**Background**

Sports broadcasters film over the pitch with a camera flown on four cables. The winches and corner pulleys exist. What is missing is the flying camera dolly: the carrier that hangs on the cables, stays upright and aims the camera by remote control. We expect to build ten a year.

**Goals**

- Carry up to 6.5 kg of camera, lens and microphone.
- Keep the camera upright when the cables tip their load 25° any way, correcting at 50°/s. In calm flight, hold the horizon up to 25° off level on request.
- Pan without end. Tilt from 80° above level to 90° below. Both at 150°/s.
- Run five hours at a mean 110 W on a 28.8 V supply, from the crews' V-mount packs (14.4 V, 190 Wh, 15 A).
- Keep a second load path past the joint between cables and body.
- Parts cost up to €40,000 a dolly; tooling up to €5,000 in all.

**Constraints**

- Flying mass is 30 kg with a 4 kg payload. The winches' limit is 34 kg with any payload.
- Rigid parts stay within 650 mm width and, with the lens level, 1,800 mm height.
- Each cable is 4 mm thick, pulls 1,200 N in work and breaks at 12 kN. Two carry optical fibre, which must not bend tighter than 30 mm radius. Cables leave from level to 60° above it, and swing 35° to each side.
- Size the structure for 3 g downward and 1 g sideways.
- The camera takes two 3/8-16 screws, 110 mm apart. The aiming head must come off at the crews' common flange: six M6 on an 80 mm circle, with a 50 mm pilot.
- It flies outdoors in rain at up to 9 m/s.
- The maker has a general machine shop with sheet work, welding, printing and an electronics bench. Regional suppliers offer casting, forging, moulding, forming, extrusion, finishing, circuit boards and drive components.

The designer's answer:

**What the cables and the camera ask**

Two loads set the structure. Each cable pulls 1,200 N. The dolly at its 34 kg limit weighs 34 × 9.81 × 3 = 1,000 N in a 3 g jerk. The drives face a different load: a heavy camera far below the pivot, which has to be held aside while the horizon is tilted.

**Cables to one hub, the body on a driven gimbal**

Cables tied to the frame's corners would be simple. But 1,200 N at 280 mm from the centre twists the frame with 336 N·m, which no drive of sensible mass can correct. So all four cables meet at a small hub, and the frame hangs from it on crossed roll and pitch axes. A free gimbal would save the motors, but the frame would swing each time the winches brake. I drive both axes.

**Batteries above, camera below**

The tilt axis lies 675 mm below the gimbal. Four battery packs weigh 5.2 kg and sit about 600 mm above it, so they balance the camera. Packs at the frame's foot, 300 mm below the gimbal, would add 5.2 × 9.81 × 0.9 × sin 25° = 19 N·m to what the drives must hold. That alone passes their 16 N·m rating.

Two packs give 380 Wh, or 3.5 hours at 110 W. Four give 760 Wh and 6.9 hours. They form two strings of two at 28.8 V. All motors and electronics together draw 650 W, or 23 A, at their ratings. One string gives 15 A, two give 30 A.

**Holding a cable without kinking its fibre**

A knot, or a common thimble for 4 mm rope, bends the fibre too tightly. Each cable instead winds 5.5 turns round an 80 mm drum, at 42 mm radius to its centre. With a friction of 0.1, the turns reduce 1,200 N to 1,200 / e^3.46 = 38 N, which a small clamp has to hold. A wet cable may grip the drum less, so the clamp has to be tested wet.

The pull twists the drum with 1,200 × 0.042 = 50 N·m. Six 2.5 mm spring pins on a 37 mm radius pass it to the arm. At 2.19 kN single shear each they bear 486 N·m.

Each arm swings on one 8 mm shoulder screw and swivels on another, so it follows its cable. In double shear, a breaking pull of 12 kN gives a screw a mean shear stress of 119 MPa. Bending governs: each half of the pull acts 6.8 mm from the middle of its bush, which makes 6,000 × 6.8 / 50 = 816 MPa, more than common stainless screws bear. In work it is 82 MPa. The drum's pins would fall short too, with 504 N·m on them. If these joints are to outlast the cable, which the buyer has to say, both need stronger pins. Hub star, knuckles, arms and drums are milled or turned from 7075-T6. The stem below them is 316 stainless.

**Two motors on each gimbal axis**

Suppose the frame is trimmed empty and then takes 6.5 kg. With the horizon 25° off level it needs 6.5 × 9.81 × 0.675 × sin 25° = 18 N·m. One 22 mm motor with a 200:1 gearhead gives 8 N·m rated and 20 at peak, which leaves almost nothing to accelerate with. Two give 16 and 40, so they can bring even that load upright, though the frame must be trimmed before they hold it at that tilt. They also keep the cradle symmetrical. The same drive, post and coupling serve both axes, so there is one set of pieces to make and stock.

Each axis runs in two 6001 bearings, with 500 N on each in the 3 g case. Crossed dowels in the coupling pass torque but little side load. Two spring pins at each face of the gearhead's bell take the motor torque. At the smaller 14 mm radius they hold 2 × 2,190 × 0.014 = 61 N·m.

The cradle is a cross of 30 × 30 × 3 mm tube. Its long bar sees 500 N at 184 mm from the gusset bolts. With the bolt holes taken off, the section modulus is about 1,800 mm³ and the stress 51 MPa. 6061-T6 yields near 275 MPa.

**A frame that opens to take the gimbal**

The frame is 555 × 810 mm, of 40 × 60 × 2 mm 6061 tube, with a crossbar of 50 × 60 × 2 mm. A welded frame has fewer pieces, but heat softens T6 tube at the joints, and the gimbal could not be lowered between closed uprights. I mitre the tubes and screw them to pairs of 6 mm plates inside each corner. Tubes are sawn and milled, so no tooling is needed. Split clamps grip the uprights and slide up to 30 mm down to trim the balance.

**A head that turns without end**

Endless pan rules out a cable wrap, so the spindle is hollow and holds a slip ring with a video channel. The motor stands beside it and drives by toothed belt, 20 to 72 teeth. Taking the loaded head as 13.2 kg at 170 mm mean radius, 150°/s in half a second needs 2.0 N·m. The drive gives 2.4 rated and 5 at peak.

A single yoke arm would be lighter, but the camera and its cradle would load the tilt bearing with 8.9 × 9.81 × 0.19 = 17 N·m. Two arms share the load. A strain-wave actuator of 5 N·m, with a brake, drives one side. A bearing free to slide carries the other. The bridge's underside is 297 mm above the tilt axis, and the hood's farthest corner lies 288 mm from it. The camera slides 22 mm in slots, 6 mm of that forward, where the corner reaches 294 mm and still clears by at least 3 mm. That whole travel shifts 6.5 kg by only 1.4 N·m.

**Covers for ten dollies a year**

Injection moulds for 364 mm and 348 mm covers would use up the tooling money. Both covers are formed from ABS sheet over simple forms, with 4.5° draft and a rounded shoulder. Pod tray, battery rack and pan floor are laser-cut sheet, bent where needed. Bearings, motors, encoders, slip ring, drives and connectors are bought.

**Fibres and leads**

The fibre tails climb in slack loops to the top corners and enter the pod through glands. Gimbal leads leave the left upright. Power, data and video run down inside the right upright, through the slip ring and down the yoke arms to two connector boxes. Every socket there is coded differently.

**Building and servicing it**

1. Build the pan unit on the bottom member, then add the uprights.
2. Assemble the gimbal aside, lower it in, close the clamps and put on the two frame slings.
3. Add crossbar and top member, then yoke and camera.
4. Fit the pod last. Its cover comes off with two thumb screws to change packs.
5. Balance tilt, then pan, then the frame.

**Check against the brief**

- **Flying mass, 30 kg:** missed. I estimate 33.7 kg with a 3.9 kg payload, plus 0.6 kg of leads and 0.1 kg of frame slings. With the payload at 4 kg, at least 33.7 + 0.6 + 0.1 + 0.1 − 30 = 4.5 kg must come off hub, frame, pod and head; where, has to be worked out against strength and balance.
- **Winch limit, 34 kg:** missed, slightly with the light payload and clearly with 6.5 kg and its trim weights, at about 38.1 kg. Weigh every dolly as rigged and fly none above 34 kg. The saving above would bring the heavy case to about 38.1 − 4.5 = 33.6 kg, so near the limit that it has to be trimmed afresh and weighed before it counts.
- **Payload, 6.5 kg:** missed as a flying load, because of that limit.
- **Staying upright and tilting the horizon:** the range is met at ±30°, except at steep cable angles, as noted below. The drives are chosen for 60°/s, to be tested. A 6.5 kg payload left untrimmed asks 18 N·m at 25° and 22 N·m at the ends, above the 16 N·m rating but under the peak, so with it a horizon 25° off level can be held only after trimming. There is no gimbal brake, so without power only gear friction holds the frame's angle. If that proves too little with the drives cut in flight, a brake must be added.
- **Pan and tilt:** ranges met, endless and +90° to −100°, where +80° to −90° is asked. Both drives are chosen for 180°/s, to be tested.
- **Running time and supply:** met, 6.9 hours at 28.8 V against 5.
- **Second load path:** laid out, its strength to be tested. A slack wire sling joins the cradle to a safety line through all four drums, past stem and roll shaft. That alone would leave the pitch trunnions and clamps without a backup, so two more slings, one at each end of the cradle bar, tie it to the frame's bottom member. Tape binds each just above the member, so that no slack hangs down to the turning yoke. With the frame pitched 30°, the loop above the tape needs 177 + 183 mm for its legs, 60 mm round the bar and 7 mm for the rope's own thickness, 427 mm in all. It has 455 mm. If the clamps let go, the frame falls about 24 mm until that loop is taut, and 12 mm more until the rope lies tight round the member: 36 mm before these slings hold, or 66 mm with the clamps slid right down. The cradle still carries both paths, so it has to be load-tested with the slings.
- **Size:** met, 578 mm across the clamp screws, under 610 mm with the head turned, and about 1,610 mm high, within 650 and 1,800 mm.
- **Cable angles:** each arm allows −9° to 68° and ±40°, but the room between arms at their steepest is to be tested. At steep angles the frame can touch a cable before the gimbal stops, so the flight controller must avoid those poses. The free angles have to be worked out for it. Will the buyer accept less horizon tilt there?
- **Fibre bends:** 42 mm at the drum. The rest of the run is to be tested.
- **Cable pull, 3 g and 1 g:** to be proof-tested.
- **Camera screws and head flange:** both patterns are met. The yoke's bridge covers the flange screws, so it has to be unscrewed first. The head therefore doesn't come off whole at the flange, and bridge and yoke plate must be redrawn to free those screws.
- **Rain and flight at 9 m/s:** to be tested.
- **Cost and tooling:** not costed. Formed covers, common tube and four alike gimbal drives serve them.

**What comes next**

The model that follows doesn't have the lower mass yet. Release waits for all three steps, and for the redrawing, tests and costing still open above.

1. Load-test the three slings, with the cradle between them.
2. Lighten the dolly, then weigh it rigged, with the light and the heavy payload.
3. Set the controller's pose limits before any flight, and get the buyer's answers on horizon tilt and on joints that outlast the cable.

design.py (build123d, millimetres) builds the pieces and their assembly, and ends with product, the parts list, where each made piece names the folder of its shop programs. Its other words: bodies: what moves as one, the first standing still; joins: how the copies of a body hold; joints: a tree, each at 0 in the pose drawn; flexible: thin and springy; stops: copies that meet at the end of a range; couples: gears, screws, belts and cables; cables: drawn only; order: each copy with the way it comes from, and how far; show: about six seconds of the product at work; stands: false if it is held, hung or bolted down; mounted: what a wall, door or bench holds; part_of: the larger machine; carries: the load of its use; yearly: how many are made in a year; spec: the ratings, loads, sizes and flows of such a product; drives: what moves each axis; tools: tool points with their payload. Part 1 of 4:

FILE: design.py
"""Flying dolly of a four-cable stadium camera: cable hub, driven gimbal, frame, battery pod and pan-tilt head."""

import math

from build123d import *


FLYING_HEIGHT = 779
HUB_LEAN = -7
PAN_ANGLE = -16
ARM_HEADINGS = (45, 135, 225, 315)
ARM_SLOPES = (22, 22, 29, 27)
ARM_SWIVELS = (15, 0, -8, -6)

PITCH = {3: 0.5, 4: 0.7, 5: 0.8, 6: 1}
CLEAR = {3: 3.4, 4: 4.5, 5: 5.5, 6: 6.6}
LEAD_IN = 0.5
EDGE_BREAK = 0.3  # on the open cut edges of pieces too long to tumble; cut but left out of the solids
TIGHT = 0.01  # a k6 journal over its bore
SLIP = 0.03  # a located shaft under its bore
PIN_D, LONG_PIN, SHORT_PIN = 4, 30, 26  # ISO 8752
RIVET_NUTS, RIVET_SINK = {3: (5.1, 3, 7), 5: (7, 4, 10)}, 0.4  # blind rivet nuts as set: hole, neck, length
BEARING_BORE, BEARING_OD, BEARING_W = 12, 28, 8  # 6001-2RS
BEARING_SHOULDER, ABUTMENT_D = 24, 16
JOURNAL_D, SEAT_D = BEARING_BORE + TIGHT, BEARING_OD - 2 * TIGHT  # k6, N7
BUFFER_D, BUFFER_L, BUFFER_PIN_D, BUFFER_PIN_L, BUFFER_PLAY = 12, 8, 6, 16, 0.5  # an end stop: a soft sleeve on a dowel
BUFFER_SEAT, BUFFER_BORE = BUFFER_PIN_D - 0.02, BUFFER_PIN_D - 0.3  # the m6 dowel is tight in its seat and stretches its sleeve

# Cable hub
STEM_FOOT_D, STEM_FOOT_H, STEM_FLATS, STEM_D, STEM_TOP = 40, 28, 32, 18, 80
STEM_THREAD, STEM_PITCH, STEM_WASHER_T = 16, 1.5, 3  # the nut is tightened to 40 N m and pinned
CASTLE_FLATS, CASTLE_BODY, CASTLE_H, SPLIT_PIN_HOLE, SPLIT_PIN = 24, 13, 19, 4.1, (3.7, 32, 7.4)  # DIN 935, ISO 1234
COLLAR_D, COLLAR_H, DOWEL_R = 52, 20, 14
STAR_Z = STEM_FOOT_H / 2 + COLLAR_H
STAR_DISC_D, STAR_DISC_H, STAR_R, STAR_H, STAR_WELL_D = 62, 10, 50, 40, 56
FORK_W, FORK_GAP, FORK_FLOOR = 30, 18.2, 20
ARM_PIN_D, ARM_PIN_R, ARM_PIN_Z = 8, 38, 64
KNUCKLE, KNUCKLE_L, BUSH_OD, BUSH_L, BUSH_FLANGE, BUSH_WALL = 16, 26, 10, 7.5, 15, 1
ARM_LOWEST, ARM_HIGHEST, ARM_ASIDE = -9, 68, 40
# An arm counts from its swivel: x along the loaded cable, y up the swivel pin, z across
ROOT_R, ROOT_END, ROOT_SLOT, SPINE_T, SPINE_END, ARM_T = 9, 17, 12, 12, 66, 6.5
ARM_HOLE_D, ARM_HOLES = 8, [(22 + 11 * k, -k) for k in range(4)]
ROPE_D, ROPE_TURNS, ROPE_DRAWN = 4, 5.5, 800  # the flying cables end short of their pulleys
RING_OD, RING_DRUM, RING_BORE, RING_ID, RING_FROM, RING_TO, RING_PCD, RING_SCREWS = 96, 80, 68, 66, -5, 25, 74, 6
WRAP_R = (RING_DRUM + ROPE_D) / 2
RING_AT, RING_FLANGE_D, RING_FLANGE_T = (86, WRAP_R), 92, 3
RING_PIN_D, RING_PIN_L, RING_PIN_OUT = 2.5, 12, 2.5  # spring pins between the screws pass the cable's torque from ring to arm
RING_PIN_HOLE, RING_PIN_DEPTH = 2.6, 3  # blind, in the arm
TAIL_REACH, TAIL_W, TAIL_T, TAIL_SCREWS, TAIL_GROOVE, TAIL_GAP = 46, 24, 8, (13, 15), 5, 1.2
TAIL_SLEEVE_D, TAIL_SLEEVE_L = 8, 32

# Gimbal cradle; a drive's stations count along its axis from the bearing post's back
BAR, BAR_WALL, BAR_L, BAR_Z, CROSS_REACH = 30, 3, 450, -55, 150
BAR_TOP, BAR_BOTTOM = BAR_Z + BAR / 2, BAR_Z - BAR / 2
BAR_PLUG_L, BAR_PLUG_SCREW_X, ARM_INSERT_L, ARM_INSERT_SCREW = 32, 204, 26, 8
GUSSET_T, GUSSET_X, GUSSET_Y, GUSSET_BOLTS = 4, 45, 135, (70, 16)
POST_T, POST_R, FOOT_SCREW, ROLL_GAP = 12, 19, 7.5, 12
PITCH_POST_X, ROLL_POST_Y = BAR_L / 2 - POST_T, STEM_FLATS / 2 + ROLL_GAP + POST_T
GIMBAL_RANGE, GIMBAL_BUFFER_R, ROLL_STOP_T, ROLL_STOP_R, ROLL_STOP_ANGLE = 30, 28, 11, 31, 58
TANG_END, GIMBAL_SHAFT_D, ROLL_SHAFT_D = 10.5, 10, 14
COUPLING_D, COUPLING_FROM, COUPLING_TO, COUPLING_PINS, COUPLING_FLOAT = 20, 1, 21, (6, 16), 0.6
DOWEL_SLIDE, DOWEL_SEAT = PIN_D + 0.03, PIN_D - 0.02  # an m6 dowel slides in its shaft and is tight in the coupling
BELL_BORE, BELL_SPIGOT, BELL_T, BELL_EARS, BELL_SCREW = 34, 2, 4, (54, 16, 3), 22
GEARHEAD_D, GEARHEAD_FROM, GEARHEAD_TO, MOTOR_D, MOTOR_END, MOTOR_PLUG = 36, 24, 59, 22, 140, 131
GEARHEAD_PILOT, GEARHEAD_PCD = 22, 28
# Two spring pins at each face of a bell take the motor's 20 N m peak, and shear at 61 or more; the gearhead is ordered with their holes
BELL_PIN_D, BELL_PIN_L, BELL_PIN_AT, BELL_PIN_ROOM = 2.5, 12, (21, 5), 1
MOUNT_AT, MOUNT_T, MOUNT_W, MOUNT_TOP = 79, 20, 36, 15
GUARD_T, GUARD_H, GUARD_FROM, GUARD_TO, GUARD_BEND, GUARD_SCREW = 1.5, 24, 72, 146, 2, 6

# Frame
TUBE_W, TUBE_D, TUBE_WALL, TUBE_R = 40, 60, 2, 2
FRAME_W, FRAME_TOP, FRAME_BOTTOM = 555, 490, -320
FRAME_H, FRAME_MID, UPRIGHT_X = FRAME_TOP - FRAME_BOTTOM, (FRAME_TOP + FRAME_BOTTOM) / 2, (FRAME_W - TUBE_W) / 2
CORNER_CUT, CORNER_LEG, CORNER_T, CORNER_SCREWS, MITRE_SCREW = 35, 88, 6, (42, 76), 23
CORNER_PIN_D, CORNER_PIN_L, CORNER_PINS = 2.5, 12, ((32, 13), (13, 32))
PLUG_PLAY = 0.2  # a side, in a raw tube's bore
CROSSBAR_Z, CROSSBAR_H, CROSSBAR_PLUG_L, CROSSBAR_SCREW_Y = 341, 50, 14, 14
CLAMP_H, CLAMP_D, CLAMP_IN, CLAMP_OUT, CLAMP_SLIT = 80, 70, 31.5, 26.5, 1
EAR_SPAN, EAR_H, EAR_SCREWS = 96, 16, (82, 64)
CLAMP_STOP_Z = -73  # a screw head ends the clamps' travel 30 down, where the pan cover still comes off
EARTH_SCREW_X = 176
TRUNNION_HEAD_D, TRUNNION_HEAD_T, TRUNNION_FLATS = 24, 4, 18
HARNESS_X, HARNESS_HOLE, HARNESS_BORE, GROMMET_Z, DRIVER_HOLE = 88, 25, 19, 205, 12

# Covers: rim radius, height, radius of the dome
POD_SHAPE, POD_RIM_Z = (182, 286, 300), 467
PAN_SHAPE, PAN_RIM_Z = (174, 152, 330), -323
COVER_WALL, COVER_DRAFT, COVER_SHOULDER = 2, 4.5, 22
LUG_L, LUG_W, LUG_H, LUG_SCREWS, LUG_FACE_SCREW = 40, 14, 20, (19, 33), 12
FIN_T, FIN_SLOT, FIN_W, FIN_RISE, FIN_CORNER, FIN_CLIP_ANGLE = 3, 3.5, 316, 80, 55, 16
CLIP_L, CLIP_W, CLIP_H, CLIP_ROOT, CLIP_SCREW = 12, 11, 23, 10, 17

# Pod, inside
DECK_D, TRAY_T, DECK_SCREWS = 340, 3, (316, 32)  # the gap round the tray opens downward, under the cover's skirt, and vents the pod
TRAY_TOP = FRAME_TOP + TRAY_T
RACK_L, RACK_W, RACK_H, RACK_T, RACK_FLANGE, RACK_BEND = 210, 100, 185, 3, 24, 3
RACK_SCREW_X, RACK_FOOT_Y, RACK_HEAD_Y, RACK_WINDOW, RACK_WINDOW_Z = 96, 64, 34, 52, (68, 134)
BATTERY, BATTERY_X, BATTERY_Z = (100, 165, 56), 52, 110
V_PLATE, V_PLATE_SCREWS = (84, 130, 12), (66, 100)
BOARD, BOARD_CORNER, BOARD_HOLES, STACK = (130, 80, 1.6), 3, (120, 70), (30, 40)
CONVERTER = (106, 60, 24)
MULTIPLEXER, MULTIPLEXER_SCREW = (150, 90, 40), 81
SERVO, SERVO_SCREW = (64, 40, 18), 28
SENSOR, SENSOR_SCREW = (50, 36, 20), 21
GIMBAL_SERVOS_AT, SENSOR_AT = ((-128, 46), (-128, -46)), (130, 45)
SWITCH_D, STOP_SWITCH_AT, MAIN_SWITCH_AT = 16, (128, -45), (128, -78)  # M16 x 1
GLAND_D, GLAND_PITCH, FIBRE_HOLES = 12, 1.5, ((-24, -137), (24, 137))
TRIM_WEIGHT, TRIM_X, TRIM_SCREW_Y = (40, 44, 3), 95, 12
UNIT_FOOT = 3

# Pan unit
FLOOR_T, FLOOR_SCREWS, HEAD_SERVOS_AT = 1.5, (240, 44), ((85, -85), (-85, -85))
PAN_BORE, PAN_OD, PAN_W = 40, 62, 12  # 7908 angular contact
HOUSING_Z, HOUSING_D, HOUSING_H, HOUSING_LIP, HOUSING_PCD = FRAME_BOTTOM + TUBE_W, 84, 36, 3, 73
HOUSING_TOP = HOUSING_Z + HOUSING_H
HOUSING_FEET, HOUSING_HEADS = (30, 150, 210, 330), (60, 120, 240, 300)
FLANGE_Z, FLANGE_D, FLANGE_T, FLANGE_PCD, FLANGE_PILOT = -330, 96, 8, 80, 50  # 6 x M6, pilot 50 H7
SPINDLE_NECK, SPINDLE_TOP, SPINDLE_BORE, SPINDLE_WELL, SPINDLE_WELL_H, SPINDLE_PITCH, PEG_R = 46, -199, 14, 28, 40, 1.5, 10.5
MOTOR_PLATE_T, LABYRINTH_D, LABYRINTH_H = 4, 56, 6
CODE_RING_D, CODE_RING_H, READER_SCREWS = 81, 8, ((-14, -58), (14, -58))
PULLEY_Z = HOUSING_TOP + LABYRINTH_H + CODE_RING_H
BELT_PITCH, BELT_TEETH, BELT_W, BELT_BACK, BELT_LAND, BELT_CENTRES = 3, 100, 9, 0.8, 0.38, 76.96  # HTD 300-3M-9
BELT_TOOTH = ((0.35, 1.15), (0.65, 0.94), (0.88, 0.55), (1.1, 0))
PAN_TEETH, PAN_PINION_TEETH, PULLEY_FACE, PULLEY_FLANGE, PULLEY_HUB = 72, 20, 10.6, 1.2, 7
PULLEY_W = PULLEY_FACE + 2 * PULLEY_FLANGE
PAN_NUT_Z = PULLEY_Z + PULLEY_W + PULLEY_HUB
PAN_MOTOR_PCD, PAN_MOTOR_PILOT, PAN_SHAFT_D, PAN_SHAFT_FLAT, BELT_TAKE_UP = 35, 22, 8, 3.3, 3
PILLAR_X, PILLAR_H, SLIP_PLATE_T, SLIP_RING_D, SLIP_RING_PCD = 55, 45, 3, 25, 35
PEG_D, PEG_HOLE = 2.5, 4.2  # the slip ring's rotor is only dragged round, and floats 0.85 every way
SLIP_PLATE_Z = HOUSING_TOP + MOTOR_PLATE_T + PILLAR_H

# Yoke; the tilt ends count from where the tilt axis meets an arm's centre line, x inward
YOKE_W, YOKE_PLATE_T, YOKE_PLATE_L, BRIDGE_SCREWS = 450, 8, 214, (170, 32)
YOKE_TOP, YOKE_X, TILT_Z = FLANGE_Z - YOKE_PLATE_T, (YOKE_W - TUBE_W) / 2, -675
HATCH, HATCH_X, HATCH_SCREW = (226, 30, 1.5), -27, 104
ARM_END, ARM_PLUG_TOP, ARM_PLUG_SCREW_Y, ARM_PLUG_SCREW_Z = 34, 58, 21.5, 47
YOKE_ARM_L = YOKE_TOP - TILT_Z - ARM_END
BOX, BOX_Z, BOX_SCREW_X, BOX_SCREW_Z, SOCKETS_Z, SOCKET_D = (36, 80, 13), 75, 13.5, (108, 69), (91, 69, 47), 12  # M12 x 1
TNC_D, TNC_PITCH, BOX_SLOT, BOX_SLOT_Z = 11.1, 0.907, (36, 14), 80  # 7/16-28 UNEF
TENON_HEAD, TENON_GAP, DRAIN_D, DRAINS = 3, 32, 5.5, ((-14, 11), (-14, -11))
ACTUATOR, ACTUATOR_BACK, ACTUATOR_FACE, ACTUATOR_NOSE, ACTUATOR_SCREWS, ACTUATOR_SINK = 60, -28, 12, 38, (48, 48), 3
ACTUATOR_LEADS = ((-14, 12), (-2, 12))
OUTPUT_D, OUTPUT_FACE, OUTPUT_PILOT, OUTPUT_PCD = 34, 30, 12, 24  # 4 x M4
TILT_RANGE, TILT_BUFFER_R, TILT_STOP_H = (-100, 90), 26, 8
IDLE_R, IDLE_FACE, IDLE_FLANGE_T, TILT_BEARING_X = 24, 4, 8, 10
ENCODER_SCREW, ENCODER_SHAFT, ENCODER_FLAT, ENCODER_BACK, ENCODER_COLLAR, ENCODER_GRIP = 18.5, 6, 2.5, -8, (15, -14), -11.2
ENCODER_D, ENCODER_FOOT_D, ENCODER_FOOT_H, ENCODER_LEAF_W, ENCODER_LEAF_T = 30, 6, 2, 1, 0.3

# Camera cradle, from the middle of the tilt axis
CHEEK_T, CHEEK_R, CHEEK_SCREWS_Z = 12, 18, (-10, 54)
CHEEK_X = YOKE_X - OUTPUT_FACE - CHEEK_T
STILE_W, STILE_D, STILE_Y, STILE_FROM, STILE_TO = 22, 32, -95, -88, 147
STILE_X = CHEEK_X - STILE_W / 2
STILE_WINDOWS, STILE_TOP_SCREW = ((-48, -20), (0, 44), (63, 86), (113, 136)), 141
RAIL_H, RAIL_T, RAIL_Z, RAIL_SCREW, RAIL_HOLES = 28, 6, 100, 7, (54, 78, 102, 126)
BLOCK_L, BLOCK_SCREWS_X = 92, (-32, 18)
CAMERA_X, CAMERA, CAMERA_FRONT, LENS_Z, HOOD, HOOD_FRONT = 18, (86, 190, 140), 24, -7, (168, 132), 279
SLIDE, SLIDE_SCREW, SLIDE_SLOTS, SLIDE_BACK, SLIDE_FORWARD = (50, 160, 8), 18, 55, 16, 6
TRIPOD_D, TRIPOD_PITCH, TRIPOD_L, TRIPOD_DEPTH = 9.525, 1.588, 19, 12  # 3/8-16 UNC
GYRO, GYRO_X, GYRO_SCREW, RISER_T = (62, 50, 24), -12, 22, 8
MIC_AT, MIC_D, MIC_TAIL, MIC_HOLDER_T, MIC_SCREWS_Z = (-122, -65), 20, 8, 20, (-72, -58)
MIC_RING_R, MIC_EARS, MIC_SLIT, MIC_PINCH = 13, (16, 22), 4, 17
CLOTH, SHIM_D = 1, 16
CLOTH_TOP = RAIL_Z - RAIL_H / 2 - SLIDE[2]
# The rain cover's nine sides, clockwise from the bottom: which way each faces, and how far out it lies at each seam
RAIN_SIDES, FOLD_R, CLOSURE_GAP = (-90, -125, 180, 140, 90, 38, 0, -55, -107), 2, 0.4
RAIN_SEAMS = {
    -238: (78, 63, 12, 9, 10, 39, 50, 88, 67),
    -170: (85, 122, 155, 105, CLOTH_TOP, 120, 155, 155, 64),
    -116: (83, 107, 111, 96, CLOTH_TOP, 119, 133, 137, 61),
    26: (80, 98, 81, 92, CLOTH_TOP, 118, 114, 123, 57),
    266: (77, 92, 70, 83, 63, 111, 106, 113, 55),
}
RAIN_PANELS = dict(zip(("Rain flap", "Rain gusset", "Rain sleeve", "Rain cuff"), zip(RAIN_SEAMS, list(RAIN_SEAMS)[1:])))

X, Y, Z = Vector(1, 0, 0), Vector(0, 1, 0), Vector(0, 0, 1)
BOTH = (1, -1)
STANDING = (Align.CENTER, Align.CENTER, Align.MIN)
HANGING = (Align.CENTER, Align.CENTER, Align.MAX)


# Features that many pieces share
def facing(point, out):
    """A place whose z axis points out of a face."""
    return Plane(origin=point, z_dir=out).location


def polar(radius, angles, *rest):
    return [(radius * math.cos(math.radians(a)), radius * math.sin(math.radians(a)), *rest) for a in angles]


def grid(spacing, *rest):
    return [(i * spacing[0] / 2, j * spacing[1] / 2, *rest) for i in BOTH for j in BOTH]


def holes(d, depth, out, *mouths):
    with Locations(*[facing(m, out) for m in mouths]):
        Cylinder(d / 2, depth, align=HANGING, mode=Mode.SUBTRACT)


def seats(d, depth, out, *mouths, lead=LEAD_IN):
    """Bores with a lead-in or a countersink."""
    holes(d, depth, out, *mouths)
    with Locations(*[facing(m, out) for m in mouths]):
        Cone(d / 2, d / 2 + lead, lead, align=HANGING, mode=Mode.SUBTRACT)


def countersunk(size, depth, out, *mouths):
    seats(CLEAR[size], depth, out, *mouths, lead=(2.24 * size - CLEAR[size]) / 2)  # ISO 10642


def block(xs, ys, zs, mode=Mode.ADD):
    with Locations((sum(xs) / 2, sum(ys) / 2, sum(zs) / 2)):
        Box(abs(xs[1] - xs[0]), abs(ys[1] - ys[0]), abs(zs[1] - zs[0]), mode=mode)


def span(size, middle=0):
    return middle - size / 2, middle + size / 2


def half_section(steps):
    """(radius, z) corners of a turned piece, from (diameter, z) or (diameter, z, chamfer)."""
    corners = [Vector(s[0] / 2, s[1]) for s in steps]
    points = []
    for k, (step, here) in enumerate(zip(steps, corners)):
        neighbours = (corners[k - 1], corners[(k + 1) % len(corners)])
        points += [here + (n - here).normalized() * step[2] for n in neighbours] if len(step) > 2 else [here]
    return [(p.X, p.Y) for p in points]


def turned(steps, mode=Mode.ADD):
    with BuildSketch(Plane.XZ, mode=Mode.PRIVATE) as section:
        Polygon(*half_section(steps), align=None)
    revolve(section.sketch, Axis.Z, mode=mode)


def sleeve(bore, outside, z0, z1, edge=LEAD_IN):
    return [(bore, z0, edge), (outside, z0, edge), (outside, z1, edge), (bore, z1, edge)]


def box_tube(xs, deep, high, wall):
    with BuildSketch(Plane.YZ.offset(xs[0]), mode=Mode.PRIVATE) as section:
        RectangleRounded(deep, high, TUBE_R)
        Rectangle(deep - 2 * wall, high - 2 * wall, mode=Mode.SUBTRACT)
    extrude(section.sketch, xs[1] - xs[0])


def hollow_corners(sketch):
    """The corners of a sketch's outline at which a cutter leaves a radius."""
    face = sketch.face()
    return [v for v in face.outer_wire().vertices() if sum(face.is_inside(Vector(v) + Vector(*p)) for p in polar(0.2, range(5, 360, 20))) > 10]


# Cable hub
STEM_SHOULDER, STEM_NUT_Z = STAR_Z + FORK_FLOOR - 3, STAR_Z + FORK_FLOOR + STEM_WASHER_T
SPLIT_PIN_Z = STEM_NUT_Z + CASTLE_BODY + 4
STEM = [(0, -STEM_FOOT_H / 2), (STEM_FOOT_D, -STEM_FOOT_H / 2, 2), (STEM_FOOT_D, STEM_FOOT_H / 2, LEAD_IN), (STEM_D - SLIP, STEM_FOOT_H / 2),
        (STEM_D - SLIP, STEM_SHOULDER, LEAD_IN), (STEM_THREAD, STEM_SHOULDER), (STEM_THREAD, STEM_TOP, 1.2), (0, STEM_TOP)]
STEM_RELIEF, RELIEF_R = (13.7, STEM_SHOULDER, STEM_SHOULDER + 4), 1
COLLAR = sleeve(STEM_D, COLLAR_D, 0, COLLAR_H)
TANG = [(JOURNAL_D, 0), (BEARING_BORE - SLIP, 1), (BEARING_BORE - SLIP, TANG_END, LEAD_IN), (0, TANG_END)]  # a shaft's end in its coupling
ROLL_PINS, ROLL_STOP_PINS = span(STEM_FLATS / 2), span(STEM_FLATS + ROLL_STOP_T)
ROLL_HALF = [(d, ROLL_POST_Y + z, *edge) for d, z, *edge in [(ROLL_SHAFT_D - SLIP, -POST_T, 0.3), (JOURNAL_D, -POST_T), *TANG]]
ROLL_SHAFT = [(d, -z, *edge) for d, z, *edge in ROLL_HALF[::-1]] + ROLL_HALF
RING = sleeve(RING_BORE, RING_DRUM - 0.1, RING_FROM, RING_TO)
TAIL = Pos(*RING_AT) * Pos(TAIL_REACH, WRAP_R)
RING_HOLES = [(RING_AT[0] + x, RING_AT[1] + y) for x, y in polar(RING_PCD / 2, range(0, 360, 360 // RING_SCREWS))]
RING_PINS = polar(RING_PCD / 2, range(180 // RING_SCREWS, 360, 360 // RING_SCREWS), RING_FROM)


def relief(d, z0, z1):
    """A thread's run-out groove with rounded corners."""
    with BuildSketch(Plane.XZ, mode=Mode.PRIVATE) as groove:
        with Locations((d / 2 + 3, (z0 + z1) / 2)):
            RectangleRounded(6, z1 - z0, RELIEF_R)
    revolve(groove.sketch, Axis.Z, mode=Mode.SUBTRACT)


def buffer_track(radius, first, last):
    """The curved slot whose ends stop a buffer at these two angles."""
    short = math.degrees(BUFFER_PLAY / radius)
    with BuildSketch(mode=Mode.PRIVATE) as track:
        SlotArc(Edge.make_three_point_arc(*polar(radius, (first + short, (first + last) / 2, last - short))), BUFFER_D + 2 * BUFFER_PLAY)
    return track.sketch


def gimbal_track():
    return buffer_track(GIMBAL_BUFFER_R, *span(2 * GIMBAL_RANGE, -90))


def make_stem():
    with BuildPart() as stem:
        turned(STEM)
        relief(*STEM_RELIEF)
        for s in BOTH:
            block(span(STEM_FOOT_D), (s * STEM_FLATS / 2, s * STEM_FOOT_D), span(STEM_FOOT_H), Mode.SUBTRACT)
        seats(ROLL_SHAFT_D, STEM_FLATS, Y, (0, STEM_FLATS / 2, 0))
        holes(PIN_D, STEM_FOOT_D, X, *[(STEM_FOOT_D / 2, y, 0) for y in ROLL_PINS])
        holes(PIN_D, 8, Z, (DOWEL_R, 0, STEM_FOOT_H / 2))  # clocks collar and star
        holes(SPLIT_PIN_HOLE, STEM_THREAD, X, (STEM_THREAD / 2, 0, SPLIT_PIN_Z))
    return stem.part


def make_collar():
    with BuildPart() as collar:
        turned(COLLAR)
        holes(PIN_D + 0.2, COLLAR_H, Z, (DOWEL_R, 0, COLLAR_H))
    return collar.part


def make_hub_star():
    with BuildPart() as star:
        with BuildSketch(Plane.XY.offset(STAR_DISC_H)) as cross:
            for turn in (0, 90):
                RectangleRounded(2 * STAR_R, FORK_W, 3, rotation=turn)
            fillet(hollow_corners(cross), 7)
        extrude(amount=STAR_H - STAR_DISC_H)
        Cylinder(STAR_DISC_D / 2, STAR_DISC_H, align=STANDING)
        with BuildSketch(Plane.XY.offset(FORK_FLOOR)):
            Circle(STAR_WELL_D / 2)
            for turn in (0, 90):
                Rectangle(3 * STAR_R, FORK_GAP, rotation=turn)
        extrude(amount=STAR_H, mode=Mode.SUBTRACT)
        for out in (X, Y, -X, -Y):
            side = Z.cross(out)
            holes(ARM_PIN_D, FORK_W, side, out * ARM_PIN_R + side * (FORK_W / 2) + Z * (ARM_PIN_Z - STAR_Z))
        seats(STEM_D, STAR_H, -Z, (0, 0, 0))
        seats(PIN_D, STAR_H, -Z, *polar(DOWEL_R, [-ARM_HEADINGS[0]], 0))
    return star.part


def make_knuckle():
    """Two bushed eyes at right angles: it swings in the star about z, and its arm swivels on it about y."""
    with BuildPart() as knuckle:
        block((0, KNUCKLE_L), span(KNUCKLE), span(KNUCKLE))
        for eye, axis in ((Vector(), Z), (X * KNUCKLE_L, Y)):
            with Locations(facing(eye, axis)):
                Cylinder(KNUCKLE / 2, KNUCKLE)
            for s in BOTH:
                seats(BUSH_OD, KNUCKLE, axis * s, eye + axis * (s * KNUCKLE / 2), lead=BUSH_WALL)
    return knuckle.part


def make_hub_arm():
    """The loaded turn lies against the ring plate, in line with the swivel, so the cable leaves square and does not bend the arm."""
    with BuildPart() as arm:
        with BuildSketch(Plane.XY.offset(-ROOT_R)) as outline:
            chin = Vector(RING_AT) + Vector(*polar(RING_OD / 2, [-72]))
            Polygon((0, -FORK_W / 2), (SPINE_END - 6, -FORK_W / 2), chin, (RING_AT[0], FORK_W / 2), (0, FORK_W / 2), align=None)
            fillet(outline.vertices().sort_by_distance((SPINE_END, -FORK_W / 2))[0], 100)
            with Locations(RING_AT):
                Circle(RING_OD / 2)
            fillet(hollow_corners(outline), 6.5)
        extrude(amount=SPINE_T)
        holes(RING_OD + 1, SPINE_T, -Z, (*RING_AT, ARM_T - ROOT_R))
        block((SPINE_END, 2 * RING_AT[0]), (-FORK_W, WRAP_R), (ARM_T - ROOT_R, ROOT_R), Mode.SUBTRACT)
        block((0, ROOT_END), span(FORK_W), span(2 * ROOT_R))
        Cylinder(ROOT_R, FORK_W, rotation=(90, 0, 0))
        with BuildSketch():
            with Locations((ROOT_SLOT - FORK_W, 0)):
                RectangleRounded(2 * FORK_W, FORK_GAP, 4.2)
        extrude(amount=ROOT_R, both=True, mode=Mode.SUBTRACT)
        seats(ARM_PIN_D, FORK_W, -Y, (0, -FORK_W / 2, 0))
        holes(RING_DRUM, ARM_T, -Z, (*RING_AT, RING_FROM))
        holes(RING_ID, ARM_T, -Z, (*RING_AT, -ROOT_R))
        holes(ARM_HOLE_D, SPINE_T, -Z, *[(*p, -ROOT_R) for p in ARM_HOLES])
        holes(CLEAR[3], ARM_T, -Z, *[(*p, -ROOT_R) for p in RING_HOLES])
        holes(RING_PIN_HOLE, RING_PIN_DEPTH, Z, *[Vector(RING_AT) + p for p in RING_PINS])
    return arm.part


def make_cable_ring():
    with BuildPart() as ring:
        turned(RING)
        holes(3, RING_TO - RING_FROM, -Z, *[(x - RING_AT[0], y - RING_AT[1], RING_FROM) for x, y in RING_HOLES])
        holes(RING_PIN_D, RING_PIN_L - RING_PIN_OUT, -Z, *RING_PINS)
    return ring.part


def make_ring_flange():
    with BuildPart() as flange:
        with BuildSketch() as outline:
            tab = [(-TAIL_REACH, -TAIL_W / 2), (TAIL_W / 2, -TAIL_W / 2), (TAIL_W / 2, TAIL_W / 2), (-TAIL_W / 2, TAIL_W / 2)]
            Polygon(*[(TAIL * Pos(*p)).position for p in tab], Vector(RING_AT) + Vector(*polar(RING_FLANGE_D / 2, [103])), align=None)
            fillet(outline.vertices().group_by(Axis.X)[-1], 4)
            with Locations(RING_AT):
                Circle(RING_FLANGE_D / 2)
                Circle(RING_ID / 2, mode=Mode.SUBTRACT)
            fillet(hollow_corners(outline), 3)
        extrude(amount=RING_FLANGE_T)
        holes(CLEAR[3], RING_FLANGE_T, -Z, *RING_HOLES)
        holes(CLEAR[4], RING_FLANGE_T, -Z, *[(TAIL * Pos(*p)).position for p in grid(TAIL_SCREWS)])
    return flange.part


def make_tail_clamp():
    """The sleeved tail fills its groove while it still stands clear of the flange, so all four screws bear on the cable."""
    with BuildPart() as clamp:
        with BuildSketch():
            RectangleRounded(TAIL_W, TAIL_W, 4)
        extrude(amount=TAIL_T)
        block(span(TAIL_W), span(TAIL_SLEEVE_D), (0, TAIL_GROOVE), Mode.SUBTRACT)
        holes(4, TAIL_T, -Z, *grid(TAIL_SCREWS))
    return clamp.part


def make_roll_shaft():
    """Slides into the stem and is turned until the pin holes meet; its shoulders locate the bearings."""
    with BuildPart() as shaft:
        turned(ROLL_SHAFT)
        holes(PIN_D, 2 * BEARING_BORE, X, *[(BEARING_BORE, 0, z) for z in ROLL_PINS + ROLL_STOP_PINS])
        holes(DOWEL_SLIDE, 2 * BEARING_BORE, Y, *[(0, BEARING_BORE, s * (ROLL_POST_Y + COUPLING_PINS[0])) for s in BOTH])
    return shaft.part


def make_roll_stop():
    """Its two horns meet the buffer on a bearing post."""
    with BuildPart() as stop:
        with BuildSketch() as outline:
            Circle(ROLL_STOP_R)
            Polygon((0, 0), *polar(3 * ROLL_STOP_R, span(2 * ROLL_STOP_ANGLE, -90)), align=None, mode=Mode.INTERSECT)
            Circle(SHORT_PIN / 2)
            fillet(hollow_corners(outline), 4.5)
            add(gimbal_track(), mode=Mode.SUBTRACT)
        extrude(amount=ROLL_STOP_T / 2, both=True)
        seats(ROLL_SHAFT_D, ROLL_STOP_T, -Z, (0, 0, -ROLL_STOP_T / 2))
        holes(PIN_D, 2 * ROLL_STOP_R, X, (ROLL_STOP_R, 0, 0))
    return stop.part


# Gimbal cradle
PITCH_POST_SCREW_X, PITCH_MOUNT_X = PITCH_POST_X + POST_T / 2, PITCH_POST_X - MOUNT_AT
ROLL_POST_SCREW_Y, ROLL_MOUNT_Y = ROLL_POST_Y - POST_T / 2, ROLL_POST_Y + MOUNT_AT


def make_cradle_bar():
    with BuildPart() as bar:
        box_tube(span(BAR_L), BAR, BAR, BAR_WALL)
        for x in (PITCH_POST_SCREW_X, PITCH_MOUNT_X):
            holes(CLEAR[5], BAR, Z, *grid((2 * x, 2 * FOOT_SCREW), BAR / 2))
        holes(CLEAR[5], BAR, Z, *grid(GUSSET_BOLTS, BAR / 2))
        holes(CLEAR[4], BAR, Y, *[(s * BAR_PLUG_SCREW_X, BAR / 2, 0) for s in BOTH])
    return bar.part


def make_cradle_arm():
    with BuildPart() as arm:
        box_tube((BAR / 2, CROSS_REACH), BAR, BAR, BAR_WALL)
        holes(CLEAR[5], BAR, Z, *[(x, s * FOOT_SCREW, BAR / 2) for x in (ROLL_POST_SCREW_Y, ROLL_MOUNT_Y) for s in BOTH])
        holes(CLEAR[4], BAR, Y, *[(x, BAR / 2, 0) for x in span(2 * ARM_INSERT_SCREW, ROLL_POST_SCREW_Y)])
    return arm.part


def make_cradle_gusset():
    with BuildPart() as gusset:
        with BuildSketch() as outline:
            half = [(BAR / 2, -GUSSET_Y), (GUSSET_X, -BAR / 2), (GUSSET_X, BAR / 2), (BAR / 2, GUSSET_Y)]
            Polygon(*half, *[(-x, -y) for x, y in half], align=None)
            fillet(outline.vertices(), 6)
        extrude(amount=GUSSET_T)
        for y in (ROLL_POST_SCREW_Y, ROLL_MOUNT_Y):
            holes(CLEAR[5], GUSSET_T, -Z, *grid((2 * FOOT_SCREW, 2 * y)))
        holes(CLEAR[5], GUSSET_T, -Z, *grid(GUSSET_BOLTS))
    return gusset.part


def anti_crush(xs, post, cross_screws):
    """A block that keeps a cradle tube from crushing under a bearing post."""
    side = BAR - 2 * (BAR_WALL + PLUG_PLAY)
    with BuildPart() as plug:
        block(xs, span(side), span(side))
        chamfer(plug.edges().filter_by(Axis.Z), 1)
        holes(CLEAR[5], side, Z, *[(post, s * FOOT_SCREW, side / 2) for s in BOTH])
        holes(4, side, Y, *[(x, side / 2, 0) for x in cross_screws])
    return plug.part


def make_bar_plug():
    return anti_crush((-BAR_PLUG_L, 0), -POST_T / 2, [BAR_PLUG_SCREW_X - BAR_L / 2])


def make_arm_insert():
    return anti_crush(span(ARM_INSERT_L), 0, span(2 * ARM_INSERT_SCREW))


GEARHEAD_HOLES, GEARHEAD_PINS = polar(GEARHEAD_PCD / 2, range(45, 360, 90)), polar(GEARHEAD_PCD / 2, (90, 270))
POST_PINS = [(s * BELL_PIN_AT[0], s * BELL_PIN_AT[1]) for s in BOTH]


def make_bearing_post():
    with BuildPart() as post:
        with BuildSketch(Plane.XY.offset(-POST_T)) as outline:
            Circle(POST_R)
            Polygon((-BAR / 2, BAR_TOP), (BAR / 2, BAR_TOP), *polar(POST_R, (-6, 186)), align=None)
            RectangleRounded(*BELL_EARS)
            fillet(hollow_corners(outline), 4.5)
        extrude(amount=POST_T)
        turned([(0, 0), (BELL_BORE - SLIP, 0), (BELL_BORE - SLIP, BELL_SPIGOT, LEAD_IN), (0, BELL_SPIGOT)])
        seats(SEAT_D, BEARING_W, -Z, (0, 0, -POST_T))
        holes(BEARING_SHOULDER, POST_T, Z, (0, 0, BELL_SPIGOT))
        holes(4, POST_T, Z, *[(s * BELL_SCREW, 0) for s in BOTH])
        holes(BELL_PIN_D, BELL_PIN_L / 2, Z, *POST_PINS)
        holes(BUFFER_SEAT, POST_T, Z, (0, -GIMBAL_BUFFER_R))
        holes(5, 16, -Y, *[(s * FOOT_SCREW, BAR_TOP, -POST_T / 2) for s in BOTH])
    return post.part


def make_gearhead_bell():
    """Centres a gearhead on its post and takes its torque; the coupling shows between its two legs."""
    with BuildPart() as bell:
        with BuildSketch():
            RectangleRounded(*BELL_EARS)
            Circle(BELL_BORE / 2, mode=Mode.SUBTRACT)
        extrude(amount=GEARHEAD_FROM)
        with BuildSketch(Plane.XY.offset(GEARHEAD_FROM)) as face:
            Circle(GEARHEAD_D / 2)
            RectangleRounded(*BELL_EARS)
            fillet(hollow_corners(face), 6.5)
        extrude(amount=-BELL_T)
        seats(GEARHEAD_PILOT, BELL_T, Z, (0, 0, GEARHEAD_FROM), lead=0.3)
        holes(3.2, BELL_T, Z, *[(*p, GEARHEAD_FROM) for p in GEARHEAD_HOLES])
        holes(CLEAR[4], GEARHEAD_FROM, -Z, *[(s * BELL_SCREW, 0) for s in BOTH])
        holes(BELL_PIN_D, BELL_T, Z, *[(*p, GEARHEAD_FROM) for p in GEARHEAD_PINS])
        seats(BELL_PIN_D, BELL_PIN_L / 2 + BELL_PIN_ROOM, -Z, *POST_PINS, lead=0.3)
    return bell.part


COUPLING_BORES = BEARING_BORE + COUPLING_FLOAT, GIMBAL_SHAFT_D + COUPLING_FLOAT
COUPLING = [(COUPLING_BORES[0], COUPLING_FROM, LEAD_IN), (COUPLING_D, COUPLING_FROM, LEAD_IN), (COUPLING_D, COUPLING_TO, LEAD_IN),
            (COUPLING_BORES[1], COUPLING_TO, LEAD_IN), (COUPLING_BORES[1], TANG_END + 0.5), (COUPLING_BORES[0], TANG_END + 0.5)]


def make_coupling():
    """Clear of both shafts, it slides and rocks in them with its two greased, crossed dowels."""
    with BuildPart() as coupling:
        turned(COUPLING)
        for out, z in zip((Y, X), COUPLING_PINS):
            holes(DOWEL_SEAT, COUPLING_D, out, out * (COUPLING_D / 2) + Z * z)
    return coupling.part


def make_motor_mount():
    """Carries the guard, and stands half a millimetre clear of the motor's can to catch a knock."""
    with BuildPart() as mount:
        with BuildSketch(Plane.XY.offset(MOUNT_AT - MOUNT_T / 2)) as outline:
            half = [(BAR / 2, BAR_TOP), (MOUNT_W / 2, BAR_TOP + 6), (MOUNT_W / 2, MOUNT_TOP)]
            Polygon(*half, *[(-x, y) for x, y in half[::-1]], align=None)
            fillet(outline.vertices().group_by(Axis.Y)[-1], 3)
            with Locations(*[(s * FOOT_SCREW, -21) for s in BOTH]):
                RectangleRounded(11, 11, 3.5, mode=Mode.SUBTRACT)
        extrude(amount=MOUNT_T)
        seats(MOTOR_D + 1, MOUNT_T, -Z, (0, 0, MOUNT_AT - MOUNT_T / 2))
        holes(3, MOUNT_W, X, *[(MOUNT_W / 2, s * GUARD_SCREW, MOUNT_AT) for s in BOTH])
        holes(5, 18, -Y, *[(s * FOOT_SCREW, BAR_TOP, MOUNT_AT) for s in BOTH])
    return mount.part


def make_motor_guard():
    with BuildPart() as guard:
        with BuildSketch(Plane.XZ):
            for grow, mode in ((GUARD_T, Mode.ADD), (0, Mode.SUBTRACT)):
                RectangleRounded(MOUNT_W + 2 * grow, 2 * (GUARD_TO - GUARD_T + grow), GUARD_BEND + grow, mode=mode)
        extrude(amount=GUARD_H / 2, both=True)
        split(bisect_by=Plane.XY.offset(GUARD_FROM))
        holes(CLEAR[3], 2 * MOUNT_W, X, *[(MOUNT_W, s * GUARD_SCREW, MOUNT_AT) for s in BOTH])
    return guard.part


TRUNNION_BACK = PITCH_POST_X - UPRIGHT_X + TUBE_W / 2 + 0.2
TRUNNION = [(0, TRUNNION_BACK), (TRUNNION_HEAD_D, TRUNNION_BACK, LEAD_IN), (TRUNNION_HEAD_D, TRUNNION_BACK + TRUNNION_HEAD_T, LEAD_IN),
            (ABUTMENT_D + 0.03, TRUNNION_BACK + TRUNNION_HEAD_T), (ABUTMENT_D + 0.03, -POST_T, LEAD_IN), (JOURNAL_D, -POST_T), *TANG]


def make_trunnion():
    with BuildPart() as trunnion:
        turned(TRUNNION)
        holes(DOWEL_SLIDE, 2 * BEARING_BORE, Y, (0, BEARING_BORE, COUPLING_PINS[0]))
        for s in BOTH:  # key it in the clamp
            block(span(TRUNNION_HEAD_D), (s * TRUNNION_FLATS / 2, s * TRUNNION_HEAD_D), (TRUNNION_BACK, 0), Mode.SUBTRACT)
    return trunnion.part


def clamp_half(reach, screw_hole):
    """Half a split clamp about an upright's centre line, reaching out along x."""
    side = math.copysign(1, reach)
    with BuildSketch(mode=Mode.PRIVATE) as outline:
        Rectangle(CLAMP_D, CLAMP_H)
        with GridLocations(0, CLAMP_H - EAR_H, 1, 2):
            RectangleRounded(EAR_SPAN, EAR_H, 3)
        fillet(hollow_corners(outline), 6.5)
    extrude(Plane.YZ.offset(side * CLAMP_SLIT / 2) * outline.sketch, abs(reach) - CLAMP_SLIT / 2, dir=X * side)
    Box(TUBE_W, TUBE_D + 2 * PLUG_PLAY, CLAMP_H, mode=Mode.SUBTRACT)
    holes(screw_hole, abs(reach), X * side, *[(reach, y, z) for y, z in grid(EAR_SCREWS)])


def make_inner_clamp():
    with BuildPart() as clamp:
        clamp_half(-CLAMP_IN, 5)
        with BuildSketch(Plane.YZ.offset(-TUBE_W / 2)):
            RectangleRounded(TRUNNION_HEAD_D + 4, TRUNNION_FLATS + 0.05, 4.5)
        extrude(amount=-TRUNNION_HEAD_T - 0.2, mode=Mode.SUBTRACT)
        seats(ABUTMENT_D, CLAMP_IN, -X, (-CLAMP_IN, 0, 0))
        extrude(Plane.YZ.offset(-CLAMP_IN) * gimbal_track(), BUFFER_L, dir=X, mode=Mode.SUBTRACT)  # the pitch stops
    return clamp.part


def make_outer_clamp():
    with BuildPart() as clamp:
        clamp_half(CLAMP_OUT, CLEAR[5])
    return clamp.part


# Frame and yoke tubes: along x, the outer face at +z
def mitre(end):
    """Mitres a tube at the outer corner x = end, cuts the tip back, and drills it for the corner plates."""
    s, top = math.copysign(1, end), TUBE_W / 2
    with BuildSketch(Plane.XZ, mode=Mode.PRIVATE) as offcut:
        Polygon(*[(end - s * u, top - v) for u,
            v in ((CORNER_CUT, 0), (CORNER_CUT / 2, CORNER_CUT / 2), (TUBE_W, TUBE_W), (0, TUBE_W), (0, 0))], align=None)
    extrude(offcut.sketch, TUBE_D, both=True, mode=Mode.SUBTRACT)
    holes(CLEAR[5], TUBE_D, Y, (end - s * MITRE_SCREW, TUBE_D / 2, top - MITRE_SCREW), *[(end - s * u, TUBE_D / 2, 0) for u in CORNER_SCREWS])


def inside_screw_holes(size, face, places):
    """For screws whose heads bear inside the wall at that face (+1 or -1); the driver comes through the other wall."""
    for d, s in ((CLEAR[size], face), (DRIVER_HOLE, -face)):
        holes(d, TUBE_WALL, Z * s, *[(*p, s * TUBE_W / 2) for p in places])


def rivet_holes(out, *mouths, size=3):
    seats(RIVET_NUTS[size][0], TUBE_WALL, out, *mouths, lead=RIVET_SINK)


def feet(at, reach):
    """The two screws of a unit that lies along y."""
    return [(at[0], at[1] + s * reach) for s in BOTH]


def lug_face(shape, rim_z, z):
    """How far out a cover lug that stands at height z meets the cover."""
    draft = math.radians(COVER_DRAFT)
    inside = shape[0] - (z - rim_z) * math.tan(draft) - COVER_WALL / math.cos(draft)
    return round(math.sqrt(inside ** 2 - (LUG_W / 2) ** 2), 2)


POD_LUG_X, PAN_LUG_X = lug_face(POD_SHAPE, POD_RIM_Z, TRAY_TOP), lug_face(PAN_SHAPE, PAN_RIM_Z, HOUSING_Z)
POD_BOLTS, PAN_BOLTS = ([s * (face - u) for s in BOTH for u in LUG_SCREWS] for face in (POD_LUG_X, PAN_LUG_X))
TRAY_UNIT_SCREWS = [*feet(SENSOR_AT, SENSOR_SCREW), *[p for at in GIMBAL_SERVOS_AT for p in feet(at, SERVO_SCREW)]]


def make_upright():
    with BuildPart() as upright:
        box_tube(span(FRAME_H), TUBE_D, TUBE_W, TUBE_WALL)
        for end in span(FRAME_H):
            mitre(end)
        inside_screw_holes(5, -1, [(CROSSBAR_Z - FRAME_MID, y) for y in span(2 * CROSSBAR_SCREW_Y)])
        holes(HARNESS_HOLE, TUBE_WALL, -Z, (GROMMET_Z - FRAME_MID, 0, -TUBE_W / 2))
        rivet_holes(-Z, (CLAMP_STOP_Z - FRAME_MID, 0, -TUBE_W / 2))
    return upright.part


def make_top_member():
    with BuildPart() as member:
        box_tube(span(FRAME_W), TUBE_D, TUBE_W, TUBE_WALL)
        for end in span(FRAME_W):
            mitre(end)
        rivet_holes(Z, *grid(DECK_SCREWS, TUBE_W / 2), size=5)
        holes(HARNESS_HOLE, TUBE_WALL, Z, *[(s * HARNESS_X, 0, TUBE_W / 2) for s in BOTH])
        holes(CLEAR[4], TUBE_WALL, Z, *[(x, y, TUBE_W / 2) for x, y in TRAY_UNIT_SCREWS if abs(y) < TUBE_D / 2])  # room for screw tips
    return member.part


def make_bottom_member():
    with BuildPart() as member:
        box_tube(span(FRAME_W), TUBE_D, TUBE_W, TUBE_WALL)
        for end in span(FRAME_W):
            mitre(end)
        holes(SPINDLE_NECK + 2, TUBE_W, Z, (0, 0, TUBE_W / 2))
        inside_screw_holes(5, -1, [*polar(HOUSING_PCD / 2, HOUSING_FEET), *[(x, 0) for x in PAN_BOLTS]])
        rivet_holes(Z, *grid(FLOOR_SCREWS, TUBE_W / 2))
        rivet_holes(Y, (EARTH_SCREW_X, TUBE_D / 2, 0), size=5)
        holes(HARNESS_HOLE, TUBE_WALL, -Z, (HARNESS_X, 0, -TUBE_W / 2))
    return member.part


def make_crossbar():
    length = FRAME_W - 2 * TUBE_W
    with BuildPart() as crossbar:
        box_tube(span(length), TUBE_D, CROSSBAR_H, TUBE_WALL)
        holes(CLEAR[5], CROSSBAR_H, Z, *[(x, 0, CROSSBAR_H / 2) for x in span(length - CROSSBAR_PLUG_L)])
    return crossbar.part


def make_crossbar_plug():
    deep, high = (size - 2 * (TUBE_WALL + PLUG_PLAY) for size in (TUBE_D, CROSSBAR_H))
    with BuildPart() as plug:
        with BuildSketch(Plane.YZ):
            RectangleRounded(deep, high, 4)
        extrude(amount=-CROSSBAR_PLUG_L)
        holes(5, CROSSBAR_PLUG_L, X, *[(0, s * CROSSBAR_SCREW_Y, 0) for s in BOTH])
        for s in BOTH:
            holes(5, 12, Z * s, (-CROSSBAR_PLUG_L / 2, 0, s * high / 2))
    return plug.part


CORNER_NEAR, CORNER_FAR = TUBE_WALL + PLUG_PLAY, TUBE_W - TUBE_WALL - PLUG_PLAY
CORNER_HOLES = [p for u in CORNER_SCREWS for p in ((u, TUBE_W / 2), (TUBE_W / 2, u))]
CAP_L = TUBE_D - 2 * (TUBE_WALL + PLUG_PLAY + CORNER_T)  # faced to suit the lot's tube and plate


def make_corner_plate():
    """One of a pair inside each mitre."""
    with BuildPart() as plate:
        with BuildSketch():
            half = [(CORNER_CUT - CORNER_NEAR, CORNER_NEAR), (CORNER_LEG - 3, CORNER_NEAR),
                (CORNER_LEG, CORNER_NEAR + 3), (CORNER_LEG, CORNER_FAR - 3), (CORNER_LEG - 3, CORNER_FAR)]
            Polygon(*half, (CORNER_FAR, CORNER_FAR), *[(y, x) for x, y in half[::-1]], align=None)
        extrude(amount=CORNER_T)
        holes(5, CORNER_T, -Z, *CORNER_HOLES)
        holes(20, CORNER_T, -Z, (sum(CORNER_SCREWS) / 2, TUBE_W / 2), (TUBE_W / 2, sum(CORNER_SCREWS) / 2))
        holes(CLEAR[5], CORNER_T, -Z, (MITRE_SCREW, MITRE_SCREW))
        holes(CORNER_PIN_D, CORNER_T, -Z, *CORNER_PINS)
    return plate.part

def make_corner_cap():
    """Closes the cut-back corner, in a bead of sealant; its two plates are pinned to it, and the harness passes behind it."""
    with BuildPart() as cap:
        with BuildSketch():
            half = [(CORNER_CUT - CORNER_NEAR, CORNER_NEAR), (38, CORNER_NEAR), (38, 16)]
            Polygon(*half, *[(y, x) for x, y in half[::-1]], align=None)
        extrude(amount=CAP_L / 2, both=True)
        for s in BOTH:
            holes(5, 13, Z * s, (MITRE_SCREW, MITRE_SCREW, s * CAP_L / 2))
            holes(CORNER_PIN_D, 8, Z * s, *[(*p, s * CAP_L / 2) for p in CORNER_PINS])
    return cap.part


# Covers
LUG_FACE = Rot(0, -COVER_DRAFT, 0) * Pos(0, 0, LUG_FACE_SCREW)
COVER_SCREW = LUG_FACE * Pos(COVER_WALL + 0.2, 0, 0)


def cover_body(shape, inset=0, skirt=0):
    """A drafted drum under a shallow dome, its rim on z = 0."""
    radius, height, dome = shape
    draft = math.radians(COVER_DRAFT)
    rim = radius - inset / math.cos(draft)
    with BuildPart(mode=Mode.PRIVATE) as body:
        with BuildSketch(Plane.XZ) as section:
            Polygon((0, -skirt), (rim + skirt * math.tan(draft), -skirt),
                (rim - 2 * height * math.tan(draft), 2 * height), (0, 2 * height), align=None)
            with Locations((0, height - dome)):
                Circle(dome - inset, mode=Mode.INTERSECT)
            fillet(section.vertices().sort_by(Axis.Y)[-2], COVER_SHOULDER - inset)
        revolve(axis=Axis.Z)
    return body.part


def cover(shape, notch, lug):
    """A formed shell that straddles a crossmember and is screwed to two lugs."""
    with BuildPart() as shell:
        add(cover_body(shape))
        add(cover_body(shape, COVER_WALL, 1), mode=Mode.SUBTRACT)
        block(span(3 * shape[0]), span(TUBE_D + 2), (0, notch + 1), Mode.SUBTRACT)
        for turn in (0, 180):
            screw = Plane(Rot(0, 0, turn) * lug * COVER_SCREW)
            holes(CLEAR[4], 6, screw.x_dir, screw.origin + screw.x_dir)
        if shape == POD_SHAPE:
            for clip in map(Plane, FIN_CLIPS):
                holes(CLEAR[3], 6, clip.z_dir, clip.origin + Z * shape[1] + clip.z_dir)
    return shell.part


FIN_CLIPS = [Pos(0, 0, -POD_SHAPE[2]) * Rot(0, 0, turn) * Rot(0, FIN_CLIP_ANGLE, 0) * Pos(0, 0, POD_SHAPE[2]) for turn in (0, 90, 180, 270)]


def make_pod_cover():
    return cover(POD_SHAPE, FRAME_TOP - POD_RIM_Z, Rot(0, 0, 90) * Pos(POD_LUG_X, 0, TRAY_TOP - POD_RIM_Z))


def make_pan_cover():
    """For service it lifts 66, tips 35 degrees and comes out forward under the gimbal."""
    return cover(PAN_SHAPE, HOUSING_Z - PAN_RIM_Z, Pos(PAN_LUG_X, 0, HOUSING_Z - PAN_RIM_Z))


def make_cover_lug():
    face = Plane(LUG_FACE)
    with BuildPart() as lug:
        with BuildSketch(Plane.XZ):
            Polygon((-LUG_L, 0), (0, 0), (-LUG_H * math.tan(math.radians(COVER_DRAFT)), LUG_H), (-LUG_L, LUG_H), align=None)
        extrude(amount=LUG_W / 2, both=True)
        holes(5, LUG_H, -Z, *[(-u, 0) for u in LUG_SCREWS])
        holes(4, 12, face.x_dir, face.origin)
    return lug.part


def fin(slot_way):
    """One of the crest's two crossed fins; the dome's crown is the origin."""
    dome, arch = POD_SHAPE[2], 900
    with BuildPart() as plate:
        with BuildSketch() as outline:
            with Locations((0, -60)):
                Trapezoid(FIN_W + 2, 200, 90 - COVER_DRAFT, align=(Align.CENTER, Align.MIN))
            with Locations((0, FIN_RISE - arch)):
                Circle(arch, mode=Mode.INTERSECT)
            fillet(outline.vertices().group_by(Axis.Y)[-1], FIN_CORNER)
            with Locations((0, -dome)):
                Circle(dome + 0.5, mode=Mode.SUBTRACT)
            with Locations((0, FIN_RISE / 2 + slot_way * FIN_RISE / 2)):
                Rectangle(FIN_SLOT, FIN_RISE + 0.5, mode=Mode.SUBTRACT)
            with Locations(*[Pos(0, -dome) * Rot(0, 0, s * FIN_CLIP_ANGLE) * Pos(0, dome) for s in BOTH]):
                Rectangle(CLIP_L + 0.6, 2 * CLIP_ROOT, mode=Mode.SUBTRACT)
                with Locations((0, CLIP_SCREW)):
                    Circle(CLEAR[3] / 2, mode=Mode.SUBTRACT)
        extrude(amount=FIN_T)
    return plate.part


def make_lower_fin():
    return fin(1)


def make_upper_fin():
    return fin(-1)


def make_fin_clip():
    with BuildPart() as clip:
        Box(CLIP_L, CLIP_W, CLIP_H, align=STANDING)
        fillet(clip.edges().filter_by(Axis.Y).group_by(Axis.Z)[-1], 5)
        block(span(CLIP_L), span(FIN_SLOT), (CLIP_ROOT, CLIP_H), Mode.SUBTRACT)
        holes(CLEAR[3], CLIP_W, Y, (0, CLIP_W / 2, CLIP_SCREW))
        holes(2.3, CLIP_ROOT, -Z, (0, 0, 0))
    return clip.part


# Pod, inside
RACK_FEET = [(x, s * RACK_FOOT_Y) for s in BOTH for x in (-RACK_SCREW_X, 0, RACK_SCREW_X)]


def make_pod_tray():
    with BuildPart() as tray:
        Cylinder(DECK_D / 2, TRAY_T, align=STANDING)
        holes(CLEAR[5], TRAY_T, -Z, *grid(DECK_SCREWS), *[(0, y) for y in POD_BOLTS])
        holes(HARNESS_HOLE + 9, TRAY_T, -Z, *[(s * HARNESS_X, 0) for s in BOTH])
        holes(GLAND_D, TRAY_T, -Z, *FIBRE_HOLES)
        holes(SWITCH_D, TRAY_T, -Z, STOP_SWITCH_AT, MAIN_SWITCH_AT)
        holes(3, TRAY_T, -Z, *grid(BOARD_HOLES), *RACK_FEET, *TRAY_UNIT_SCREWS)
    return tray.part


def make_rack_wall():
    """A Z section: its foot points out, its head in."""
    outer, inner = RACK_W / 2, RACK_W / 2 - RACK_T
    with BuildPart() as wall:
        with BuildSketch(Plane.YZ) as section:
            Polygon((inner, 0), (inner + RACK_FLANGE, 0), (inner + RACK_FLANGE, RACK_T), (outer, RACK_T), (outer, RACK_H),
                    (outer - RACK_FLANGE, RACK_H), (outer - RACK_FLANGE, RACK_H - RACK_T), (inner, RACK_H - RACK_T), align=None)
            for corner, radius in (((inner, 0), RACK_BEND + RACK_T), ((outer, RACK_H), RACK_BEND + RACK_T),
                ((outer, RACK_T), RACK_BEND), ((inner, RACK_H - RACK_T), RACK_BEND)):
                fillet(section.vertices().sort_by_distance((*corner, 0))[0], radius)
        extrude(amount=RACK_L / 2, both=True)
        holes(CLEAR[3], RACK_T, -Z, *RACK_FEET[:3])
        holes(3, RACK_T, Z, *[(s * RACK_SCREW_X, RACK_HEAD_Y, RACK_H) for s in BOTH])
        holes(3, RACK_T, Y, *[(s * BATTERY_X + x, outer, BATTERY_Z + z) for s in BOTH for x, z in grid(V_PLATE_SCREWS)])
        holes(RACK_WINDOW, RACK_T, Y, *[(s * BATTERY_X, outer, z) for s in BOTH for z in RACK_WINDOW_Z])
    return wall.part


def make_rack_shelf():
    with BuildPart() as shelf:
        with BuildSketch():
            RectangleRounded(RACK_L, RACK_W, 5)
            RectangleRounded(RACK_L - 74, RACK_W - 40, 10, mode=Mode.SUBTRACT)
        extrude(amount=RACK_T)
        holes(CLEAR[3], RACK_T, -Z, *grid((2 * RACK_SCREW_X, 2 * RACK_HEAD_Y)))
        holes(3, RACK_T, -Z, *[(s * MULTIPLEXER_SCREW, 0) for s in BOTH])
        holes(CLEAR[5], RACK_T, -Z, *grid((2 * TRIM_X, 2 * TRIM_SCREW_Y)))
    return shelf.part


def make_trim_weight():
    """40 g. Up to fifteen hang under each end of the shelf: with the clamps on their stops, they trim the heaviest payload."""
    with BuildPart() as weight:
        with BuildSketch():
            RectangleRounded(*TRIM_WEIGHT[:2], 3)
        extrude(amount=TRIM_WEIGHT[2])
        holes(CLEAR[6], TRIM_WEIGHT[2], -Z, *[(0, s * TRIM_SCREW_Y) for s in BOTH])
        holes(CLEAR[5], TRIM_WEIGHT[2], -Z, *[(s * (TRIM_X - MULTIPLEXER_SCREW), 0) for s in BOTH])  # room for a screw's tip
    return weight.part


def bare_board():
    with BuildPart() as board:
        with BuildSketch():
            RectangleRounded(*BOARD[:2], BOARD_CORNER)
        extrude(amount=BOARD[2])
        holes(3.2, BOARD[2], -Z, *grid(BOARD_HOLES))
    return board.part


def make_power_board():
    return bare_board()


def make_control_board():
    return bare_board()


# Pan unit
HOUSING = [(PAN_OD - 6, 0, LEAD_IN), (HOUSING_D, 0, LEAD_IN), (HOUSING_D, HOUSING_H, LEAD_IN),
    (PAN_OD, HOUSING_H, LEAD_IN), (PAN_OD, HOUSING_LIP), (PAN_OD - 6, HOUSING_LIP)]
PAN_SPACING = HOUSING_H - HOUSING_LIP - 2 * PAN_W
PAN_SPACER, INNER_SPACER = sleeve(PAN_OD - 6, PAN_OD - 0.1, 0, PAN_SPACING), sleeve(PAN_BORE + 0.1, 47, 0, PAN_SPACING)
LOWER_BEARING_Z = HOUSING_Z + HOUSING_LIP
